**Background**

Laboratories and instrument makers connect 1/8 inch fluoropolymer tubing to valves, pumps and manifolds in low-pressure chromatography. Flanging the tube's end takes a special tool and some skill. They need a finger-tight male nut for flangeless fittings: it works with a separately sold ferrule, so a square-cut tube is enough.

**Goals**

- Seal 34.5 bar when closed by finger and thumb at 0.3 N m, with no more than 30 N of tangential force from each.
- Hold the tube against a 40 N pull.
- Survive 0.5 N m from a strong hand, and a 50 N sideways knock on the tightened nut.
- Allow further tightening if the joint creeps, and repeated opening.
- Slide by hand along tubing that is curled from the coil.
- Rinse clean and drain, with nowhere for spills to dry.

**Constraints**

- Port: 1/4-28 UNF-2B, right hand, minor diameter 5.36 mm or more, flat floor 6.4 to 8.5 mm below its face. Ports are PEEK, fluoropolymer or stainless steel.
- Tube: 3.18 mm outside.
- Ferrule: flange 2 mm thick and under 5.2 mm across, then a taper 2.5 mm long, 20 degrees included, with a 3.6 mm tip. No public standard covers it.
- Room: 13 mm across at the port; 15 mm above the port's face when tight.
- Joint in service from −50 to 100 °C; loose nut autoclaved at 121 °C.
- Splashes of water, ethanol, methanol, acetonitrile and dilute bleach. Nothing may corrode or shed metal into the sample.
- Volume: 50,000 a year.
- Maker: a laboratory-fittings firm that turns, mills, presses and moulds metals, plastics and rubber, with outside suppliers of castings, printed parts, springs, seals and bar stock.

The designer's answer:

## What the joint asks of the nut

The ferrule seals and grips; the nut has to push it, guide the tube and give the fingers a hold. The numbers that govern are:

- **Tube thrust:** a 3.18 mm tube has an area of 7.9 mm². At 34.5 bar it is pushed out with 7.9 × 3.45 = 27 N. The 40 N pull is the harder case alone; under pressure the two add up to 67 N.
- **Finger force:** 300 N mm shared by two fingers at 30 N each needs a head of at least 300 / 30 = 10 mm.
- **Port depth:** floors vary by 2.1 mm, and one nut must serve them all.

## Decisions

**1. Torque is the stop, not the head.** A shoulder that lands on the port's face would give a definite end to tightening. But the ferrule offers only about 1.4 mm of closing travel (decision 2), less than the 2.1 mm spread of port depths, so no single shank length would suit every port. The head therefore stays clear.

The shank is 10.2 mm long. In the deepest port, even with the nose on the ferrule's flange, it enters 8.5 − 2 = 6.5 mm, which leaves 3.7 mm under the head. That also allows for raised port rims and thinner flanges.

**2. One cone presses the ferrule.** The seat has the ferrule's own 20 degrees included and runs from a 4.0 mm mouth to the 3.35 mm bore, 1.84 mm deep. A flat end would push the ferrule against the floor but would not close the taper on the tube.

The mouth's size balances travel against wall:

- At 4.0 mm, the 3.6 mm tip touches 1.13 mm inside, so the nose stands 2.5 − 1.13 = 1.37 mm off the flange. One turn of tightening uses 0.91 mm and leaves 0.46 mm for nipping up later. The wall at the mouth is (5.2 − 4.0) / 2 = 0.6 mm.
- At 4.4 mm, the nose would land on the flange after 0.23 mm, a quarter turn, and the wall would be 0.4 mm.

An R0.1 edge leads the ferrule in.

**3. A plain nose finds the port.** It is 5.2 mm across, so it passes a 5.36 mm minor diameter with 0.16 mm of play and centres the nut before the threads meet. Its length comes out of the thread engagement. At 1.5 mm, the shallowest port still engages 2.1 turns of full form; at 3 mm it would engage about half a turn.

**4. The thread follows the port.** It is 1/4-28 UNF-2A, right hand, pitch 0.907 mm, with crests at 6.25 mm and a pitch diameter of 5.69 mm. Roots of R0.17 and rounded crests suit a moulded plastic thread. The lead angle is atan(0.907 / (π × 5.69)) = 2.9 degrees. With friction of 0.15 on flanks at 30 degrees, the friction angle is 9.8 degrees, so the thread holds itself.

The stripping case takes 0.5 N m with no friction at the ferrule. The thrust is then 500 / 0.64 = 780 N, where 0.64 mm is the thread's torque arm. Over 2.1 turns, the pitch-line area is π × 5.69 × 0.454 × 2.1 = 17 mm², which gives 46 MPa. PEEK's shear yield is about 56 MPa.

**5. The head is solid, round and ribbed.** Wings would give more leverage, but not within 13 mm. A cored head would mould more easily, but its pockets would hold spills. At 11.5 mm the fingers need 300 / 11.5 = 26 N each. Its wall is 3.9 mm, about the limit for solid moulded PEEK; a 13 mm head would need 4.7 mm.

The head is 7 mm long. Its grip has 32 straight flutes, up to 0.25 mm deep, with R0.25 edges. A diamond knurl would lock in a mould that opens along the axis.

**6. PEEK, in one piece.** The sideways knock is worst in the shallowest port, where the head's end stands 13.3 mm above the port's face. At the thread root there (5.24 mm outside, 3.39 mm inside, section modulus 11.7 mm³), 50 N gives 50 × 13.3 / 11.7 = 57 MPa.

- Polypropylene yields at about 30 MPa.
- Acetal is attacked by bleach.
- Stainless steel can shed metal and wear plastic ports.
- PEEK yields near 97 MPa, and bears the autoclave and the listed liquids.

A separate grip sleeve would add a joint and a crevice for no gain.

**7. Injection moulding.** Turning from 12 mm rod, with a 2 mm parting cut, uses 2.2 cm³ for a part of about 0.76 cm³, so some 65% becomes chips. At 50,000 a year one cavity is enough: even at a minute a shot, that is about 830 hours.

## How the mould shapes the nut

- **Parting** is at the head's widest edge, 0.7 mm from its end face. From there the head tapers 1 degree a side toward the shank, and the flute floors 0.5 degree. The flutes run out in the inner chamfer, so the ribs draw along the axis.
- **Thread and neck** form in two side slides. An unscrewing ring would leave no seam, but it could not form the plain 5.2 mm neck behind a 6.25 mm thread. The neck is 1.1 mm long, with R0.5 into the head and R1 into the first turn.
- **The bore** opens 0.5 degree toward the head, from 3.35 mm to 3.61 mm at the entry chamfer, so its long pin draws that way. The seat's pin draws from the nose. They meet at the seat's small end.
- **The gate** enters the thick head on a flat set 0.1 mm below its diameter, so the cut stub stays out of the grip. The two flutes there start 2.4 mm later.
- **Ejection** is by a sleeve on the head's flat end face, not on the thin nose.

## Bought parts

There are none in the nut. Ferrule, tube and port come from others.

## Making

1. Dry the pellets for 3 hours at 150 °C. Mould with the melt at 380 °C and the tool at 180 °C.
2. Trim the gate; check the thread's seam and the seat for flash.
3. Ring-gauge the thread; gauge the bore and seat.
4. Pressure-test samples with real ferrules.
5. Wash, dry and bag with the instructions, which give the steps below and the pressure limit.

## Assembly by the user

1. Slide the nut on the tube, head end first. A 0.5 mm chamfer leads the tube in.
2. Add the ferrule, taper toward the nut, its flat end flush with the tube's end.
3. Push the tube home and run the nut down, about three turns in a port of middle depth.
4. Turn half a turn until snug, then half a turn more.

## Check against the brief

The biting ferrule called for below lies outside the model that follows. The nut's instructions must name it before release, which also waits for a stronger nose and the buyer's answer on rinsing.

| Target | Verdict |
|---|---|
| Seal 34.5 bar at 0.3 N m | To be tested with real ferrules |
| 30 N a finger | Met: 26 N, and 27 N at the head's narrow end |
| 40 N tube pull | Missed on the estimate: 37 N at 0.3 N m, a small shortfall with the pressure off, a large one against 67 N with it on. A ferrule of the same outside, but with a ribbed bore that bites the tube, must be found or ordered, its grip and seal to be tested; it may score the tube |
| Survive 0.5 N m | Missed on the estimate at the thin nose: with friction of 0.15 at the seat too, the thrust is about 220 N, and the hoop stress 220 / (2π × tan 10° × 1.4 mm² of wall) = 142 MPa, past the 97 MPa yield. The rest to be tested: the neck has only 500 × 2.6 / 57 = 23 MPa shear, but the thread's 46 MPa leaves little margin if friction is low |
| 50 N sideways | To be tested: 57 MPa nominal, but the thread root is a notch, whose peak stress must be worked out first |
| Further tightening | To be tested: 0.46 mm is left after one turn, but with low friction the nose may already reach the flange at 0.3 N m |
| Repeated opening | To be tested |
| Slides on curled tube | To be tested; 0.17 mm play at the tightest point |
| Rinses and drains | Missed in place: a spill can creep into the gap round the tube and dry there. Met once off the tube: open bore, no blind pockets. A seal at the entry would drag on curled tube, so a question to the buyer: after a spill, may the joint be opened with the pressure off, and the tube's end cut off with its ferrule, so that the nut comes off for rinsing? |
| Fits the port | Met as drawn; moulded thread to be gauged. A fluoropolymer port's thread is weaker than the nut's: the torque it bears over 2.1 turns isn't shown and must be worked out |
| 13 mm across, 15 mm high | Met: 11.5 mm; 13.3 mm in the shallowest port |
| −50 to 100 °C, autoclave | Loose nut met: 121 °C is below PEEK's glass transition, 143 °C. Tightened nut not shown: PEEK weakens with heat, so its stresses must be set against the yield at 100 °C; joint to be tested |
| Liquids, no metal shed | Met by material |
| 50,000 a year | Met with one cavity at a minute a shot |

**Weak spots still open**

- **The ferrule has no standard.** A shorter or thinner one could let the nose land on its flange before it grips fully.
- **The nose is thin.** The wedged ferrule stretches it, and local yield at the mouth is possible at 0.3 N m. Low seat friction would raise the stress. The nose must be made stronger before release; a reinforced PEEK is the first thing to work out.
- **Overpressure is not covered.** Three times working pressure pushes the tube with 82 N, well above the estimated grip. It could fly out and spray solvent, so the nut's instructions call for a relief valve or pump cut-out on the line, set no higher than the rated 34.5 bar, where the thrust is 27 N.
- **The thread depends on shrinkage.** The class allows 0.083 mm on pitch diameter, and first shots may read up to 0.1 mm low. The slides may need recutting.
- **The solid head may hold voids,** since the gate freezes before its middle. Section the first shots.

design.py (build123d, millimetres) builds the pieces and their assembly, and ends with product, the parts list, where each made piece names the folder of its shop programs. Its other words: order: each copy with the way it comes from, and how far; yearly: how many are made in a year; spec: the ratings, loads, sizes and flows of such a product.

FILE: design.py
"""Finger-tight flangeless nut for 1/8 inch tubing: one PEEK moulding. Ferrule, tube and port are sold apart."""
from math import ceil, cos, radians, tan

from build123d import *


LENGTH = 17.2

# Head
HEAD_D = 11.5  # at the outer chamfer's edge, where the mould parts
HEAD_L = 7
HEAD_DRAFT = 1
OUTER_CHAMFER = 0.7
INNER_CHAMFER = 0.6
CHAMFER_R = 0.4
RIBS = 32
RIB_R = 0.25
GROOVE_FROM = 0.85
GROOVE_DEPTH = 0.25
GROOVE_R = 0.3
GROOVE_DRAFT = 0.5
GATE_L = 2.4  # a plain flat on the far side takes the mould's gate
GATE_RECESS = 0.1  # keeps the cut stub within the head's diameter

# Shank: 1/4-28 UNF-2A, for a flat-bottom port
THREAD_D = 6.35
PITCH = 25.4 / 28
CREST_D = 6.25  # class 2A: 6.160 to 6.325
PITCH_D = 5.69  # class 2A: 5.652 to 5.735
FLANK_ANGLE = 30
CREST_R = 0.11
ROOT_R = 0.17
RUN_OUT = 0.5
RUN_OUT_R = 1  # blends the neck into the first turn
SHANK_D = 5.2  # neck and nose; the nose is slimmed to pass the port's minor diameter of 5.36
NECK_L = 1.1
NECK_R = 0.5
NOSE_L = 1.5
NOSE_R = 0.15

# Passage for 1/8 inch tubing
TUBE_D = 25.4 / 8
BORE_D = 3.35  # at the seat's small end
BORE_DRAFT = 0.5  # opens toward the head
ENTRY_CHAMFER = 0.5  # leads the tube in

# Seat for a 1/8 inch flangeless ferrule: one cone from mouth to bore, which wedges the taper further
# onto the tube as the nut is turned. The ferrule is taken to have the same angle, a tip of 3.6 and a
# taper 2.5 long: the nose stands 1.4 off its flange at first touch, and 0.4 when tight
SEAT_D = 4  # at the mouth
SEAT_ANGLE = 10  # a side
MOUTH_R = 0.1  # leads the ferrule in

# In use
BAR = 34.5
FREE_TURNS = 3  # about, until the seat meets the ferrule in a port of middle depth
SNUG_TURNS = 0.5  # close the ferrule on the tube
TIGHT_TURNS = 0.5  # wedge it home
RUN_TORQUE, SNUG_TORQUE, SEAL_TORQUE, LOOSEN_TORQUE = 10, 100, 300, 200  # N mm

GATE_Y = HEAD_D / 2 - GATE_RECESS
THREAD_FROM = HEAD_L + NECK_L
THREAD_TO = LENGTH - NOSE_L
SEAT_Z = LENGTH - (SEAT_D - BORE_D) / 2 / tan(radians(SEAT_ANGLE))


def head_radius(z):
    return HEAD_D / 2 - (z - OUTER_CHAMFER) * tan(radians(HEAD_DRAFT))


def groove(start):
    """One round-ended flute of the grip, from z = start; it runs out in the head's inner chamfer."""
    with BuildPart() as flute:
        with BuildSketch(Plane.XZ):
            with Locations((0, HEAD_L / 2)):
                SlotOverall(HEAD_L, 2 * GROOVE_R, rotation=90)
            split(bisect_by=Plane.YZ)
        revolve(axis=Axis.Z)
    return Location((0, head_radius(start) - GROOVE_DEPTH + GROOVE_R, start), (GROOVE_DRAFT, 0, 0)) * flute.part


def thread_turn():
    """One turn of the thread's groove: a vee with a round root, which also rounds the crests beside it."""
    half_height = PITCH / 4 / tan(radians(FLANK_ANGLE))
    root, crest = PITCH_D / 2 - half_height, PITCH_D / 2 + half_height
    with BuildPart() as turn:
        with BuildSketch(Plane.XZ) as vee:
            Polygon((root, PITCH), (crest, PITCH / 2), (root, 0), (crest, -PITCH / 2), (root, -PITCH),
                    (crest + CREST_R, -PITCH), (crest + CREST_R, PITCH), align=None)
            fillet(vee.vertices().group_by(Axis.X)[1], CREST_R)
            fillet(vee.vertices().sort_by_distance((root, 0))[0], ROOT_R)
            Rectangle(2 * THREAD_D, 0.98 * PITCH, mode=Mode.INTERSECT)
        sweep(path=Edge.make_helix(PITCH, PITCH, PITCH_D / 2), is_frenet=True)
    return turn.part


def make_nut():
    """Axis along z, from the head's end face to the nose."""
    entry = (BORE_D / 2 + SEAT_Z * tan(radians(BORE_DRAFT)), 0)
    face = (HEAD_D / 2 - OUTER_CHAMFER, 0)
    rim = (head_radius(HEAD_L - INNER_CHAMFER), HEAD_L - INNER_CHAMFER)
    shoulder = (rim[0] - INNER_CHAMFER, HEAD_L)
    neck, run_out = (SHANK_D / 2, HEAD_L), (SHANK_D / 2, THREAD_FROM)
    nose, mouth = (SHANK_D / 2, LENGTH), (SEAT_D / 2, LENGTH)
    with BuildPart() as nut:
        # Head, shank, seat and bore
        with BuildSketch(Plane.XZ) as section:
            Polygon(entry, face, (HEAD_D / 2, OUTER_CHAMFER), rim, shoulder, neck, run_out,
                    (CREST_D / 2, THREAD_FROM + RUN_OUT), (CREST_D / 2, THREAD_TO - RUN_OUT), (SHANK_D / 2, THREAD_TO),
                    nose, mouth, (BORE_D / 2, SEAT_Z), align=None)
            for corner, radius in ((face, CHAMFER_R), (rim, CHAMFER_R), (shoulder, CHAMFER_R), (neck, NECK_R),
                                   (run_out, RUN_OUT_R), (nose, NOSE_R), (mouth, MOUTH_R)):
                fillet(section.vertices().sort_by_distance(corner)[0], radius)
            chamfer(section.vertices().sort_by_distance(entry)[0], ENTRY_CHAMFER)
        revolve(axis=Axis.Z)

        # Ribbed grip; the first and last flutes begin past the gate's flat
        starts = [GROOVE_FROM + GATE_L, *[GROOVE_FROM] * (RIBS - 2), GROOVE_FROM + GATE_L]
        add([Rot(Z=(k + 0.5) * 360 / RIBS) * groove(z) for k, z in enumerate(starts)], mode=Mode.SUBTRACT)
        fillet(nut.edges(Select.NEW), RIB_R)
        split(bisect_by=Plane((0, GATE_Y, OUTER_CHAMFER), z_dir=(0, -1, -tan(radians(HEAD_DRAFT)))))

        # Thread
        turns = ceil((THREAD_TO - THREAD_FROM) / PITCH)
        with Locations([(0, 0, THREAD_FROM + (k - 0.5) * PITCH) for k in range(turns)]):
            add(thread_turn(), rotation=(0, 0, 180), mode=Mode.SUBTRACT)
    return nut.part


LYING = Location((0, 0, head_radius(0) * cos(radians(HEAD_DRAFT))), (0, 90 + HEAD_DRAFT, 0))


def placed(x, y, z):
    return list((LYING * Pos(x, y, z)).position)


if __name__ == "__main__":
    assembly = Compound(children=[
        LYING * make_nut(),  # Nut-1
    ])

LANDED = 360 * FREE_TURNS
SNUG = LANDED + 360 * SNUG_TURNS
SEALED = SNUG + 360 * TIGHT_TURNS
BY_THE_RIBS = {"grip": "Nut-1", "at": placed(0, -head_radius(HEAD_L / 2), HEAD_L / 2)}
IN_THE_PORT = {"mate": "1/4-28 port", "by": ["thread friction", "ferrule wedged on the tube"],
               "source": "turns worked; torques estimated, within the usual 100 to 600 N mm", **BY_THE_RIBS}

product = {
    "name": "Flangeless fitting nut, PEEK, 1/4-28 for 1/8 inch tubing",
    "yearly": 50000,
    "pieces": {"Nut": {
        "folder": "nut", "material": "PEEK", "finish": "#d2c099 plastic",
        # Nominal size of the modelled helix, run-outs included; its rounded crests lie 0.1 under it
        "threads": [{"male": True, "d": THREAD_D, "pitch": PITCH, "from": [0, 0, THREAD_FROM], "to": [0, 0, THREAD_TO]}],
    }},
    "order": [{"put": ["Nut-1"]}],
    "spec": {
        "size": [LENGTH, HEAD_D, HEAD_D], "grams": 1.0, "bar": BAR,
        "range_c": [-50, 121],  # a tightened joint serves to 100; 121 is the loose nut in the autoclave
        "mates": [["Nut-1", "1/4-28 fitting"]],
        # The liquid wets the nut only when the joint weeps or is opened
        "wetted": ["Nut-1"], "meets": ["water", "ethanol", "methanol", "acetonitrile", "bleach", "autoclave"],
        # The liquid and its pressure pass inside the tube, so the clear bore is the tube's outside
        "flows": [{"of": "water", "bar": BAR, "in": placed(0, 0, ENTRY_CHAMFER), "out": placed(0, 0, SEAT_Z), "bore": TUBE_D}],
        "acts": [
            {"act": "lift", "mate": "bench", "from": 0, "to": 50, "by": [], "curve": [[0, 0.01], [50, 0.01]], "source": "worked", **BY_THE_RIBS},
            {"act": "slide on tube", "mate": "1/8 inch tubing", "from": 0, "to": 30, "by": ["rub of the curved tube in the bore"],
             "curve": [[0, 0], [LENGTH, 0.2], [30, 0.2]], "source": "estimated", **BY_THE_RIBS},
            {"act": "fitting nut", "from": 0, "to": SEALED,
             "curve": [[0, RUN_TORQUE], [LANDED, RUN_TORQUE], [SNUG, SNUG_TORQUE], [SEALED, SEAL_TORQUE]], **IN_THE_PORT},
            {"act": "fitting nut loosen", "from": SEALED, "to": 0,
             "curve": [[SEALED, LOOSEN_TORQUE], [SNUG, RUN_TORQUE], [0, RUN_TORQUE]], **IN_THE_PORT},
        ],
    },
}
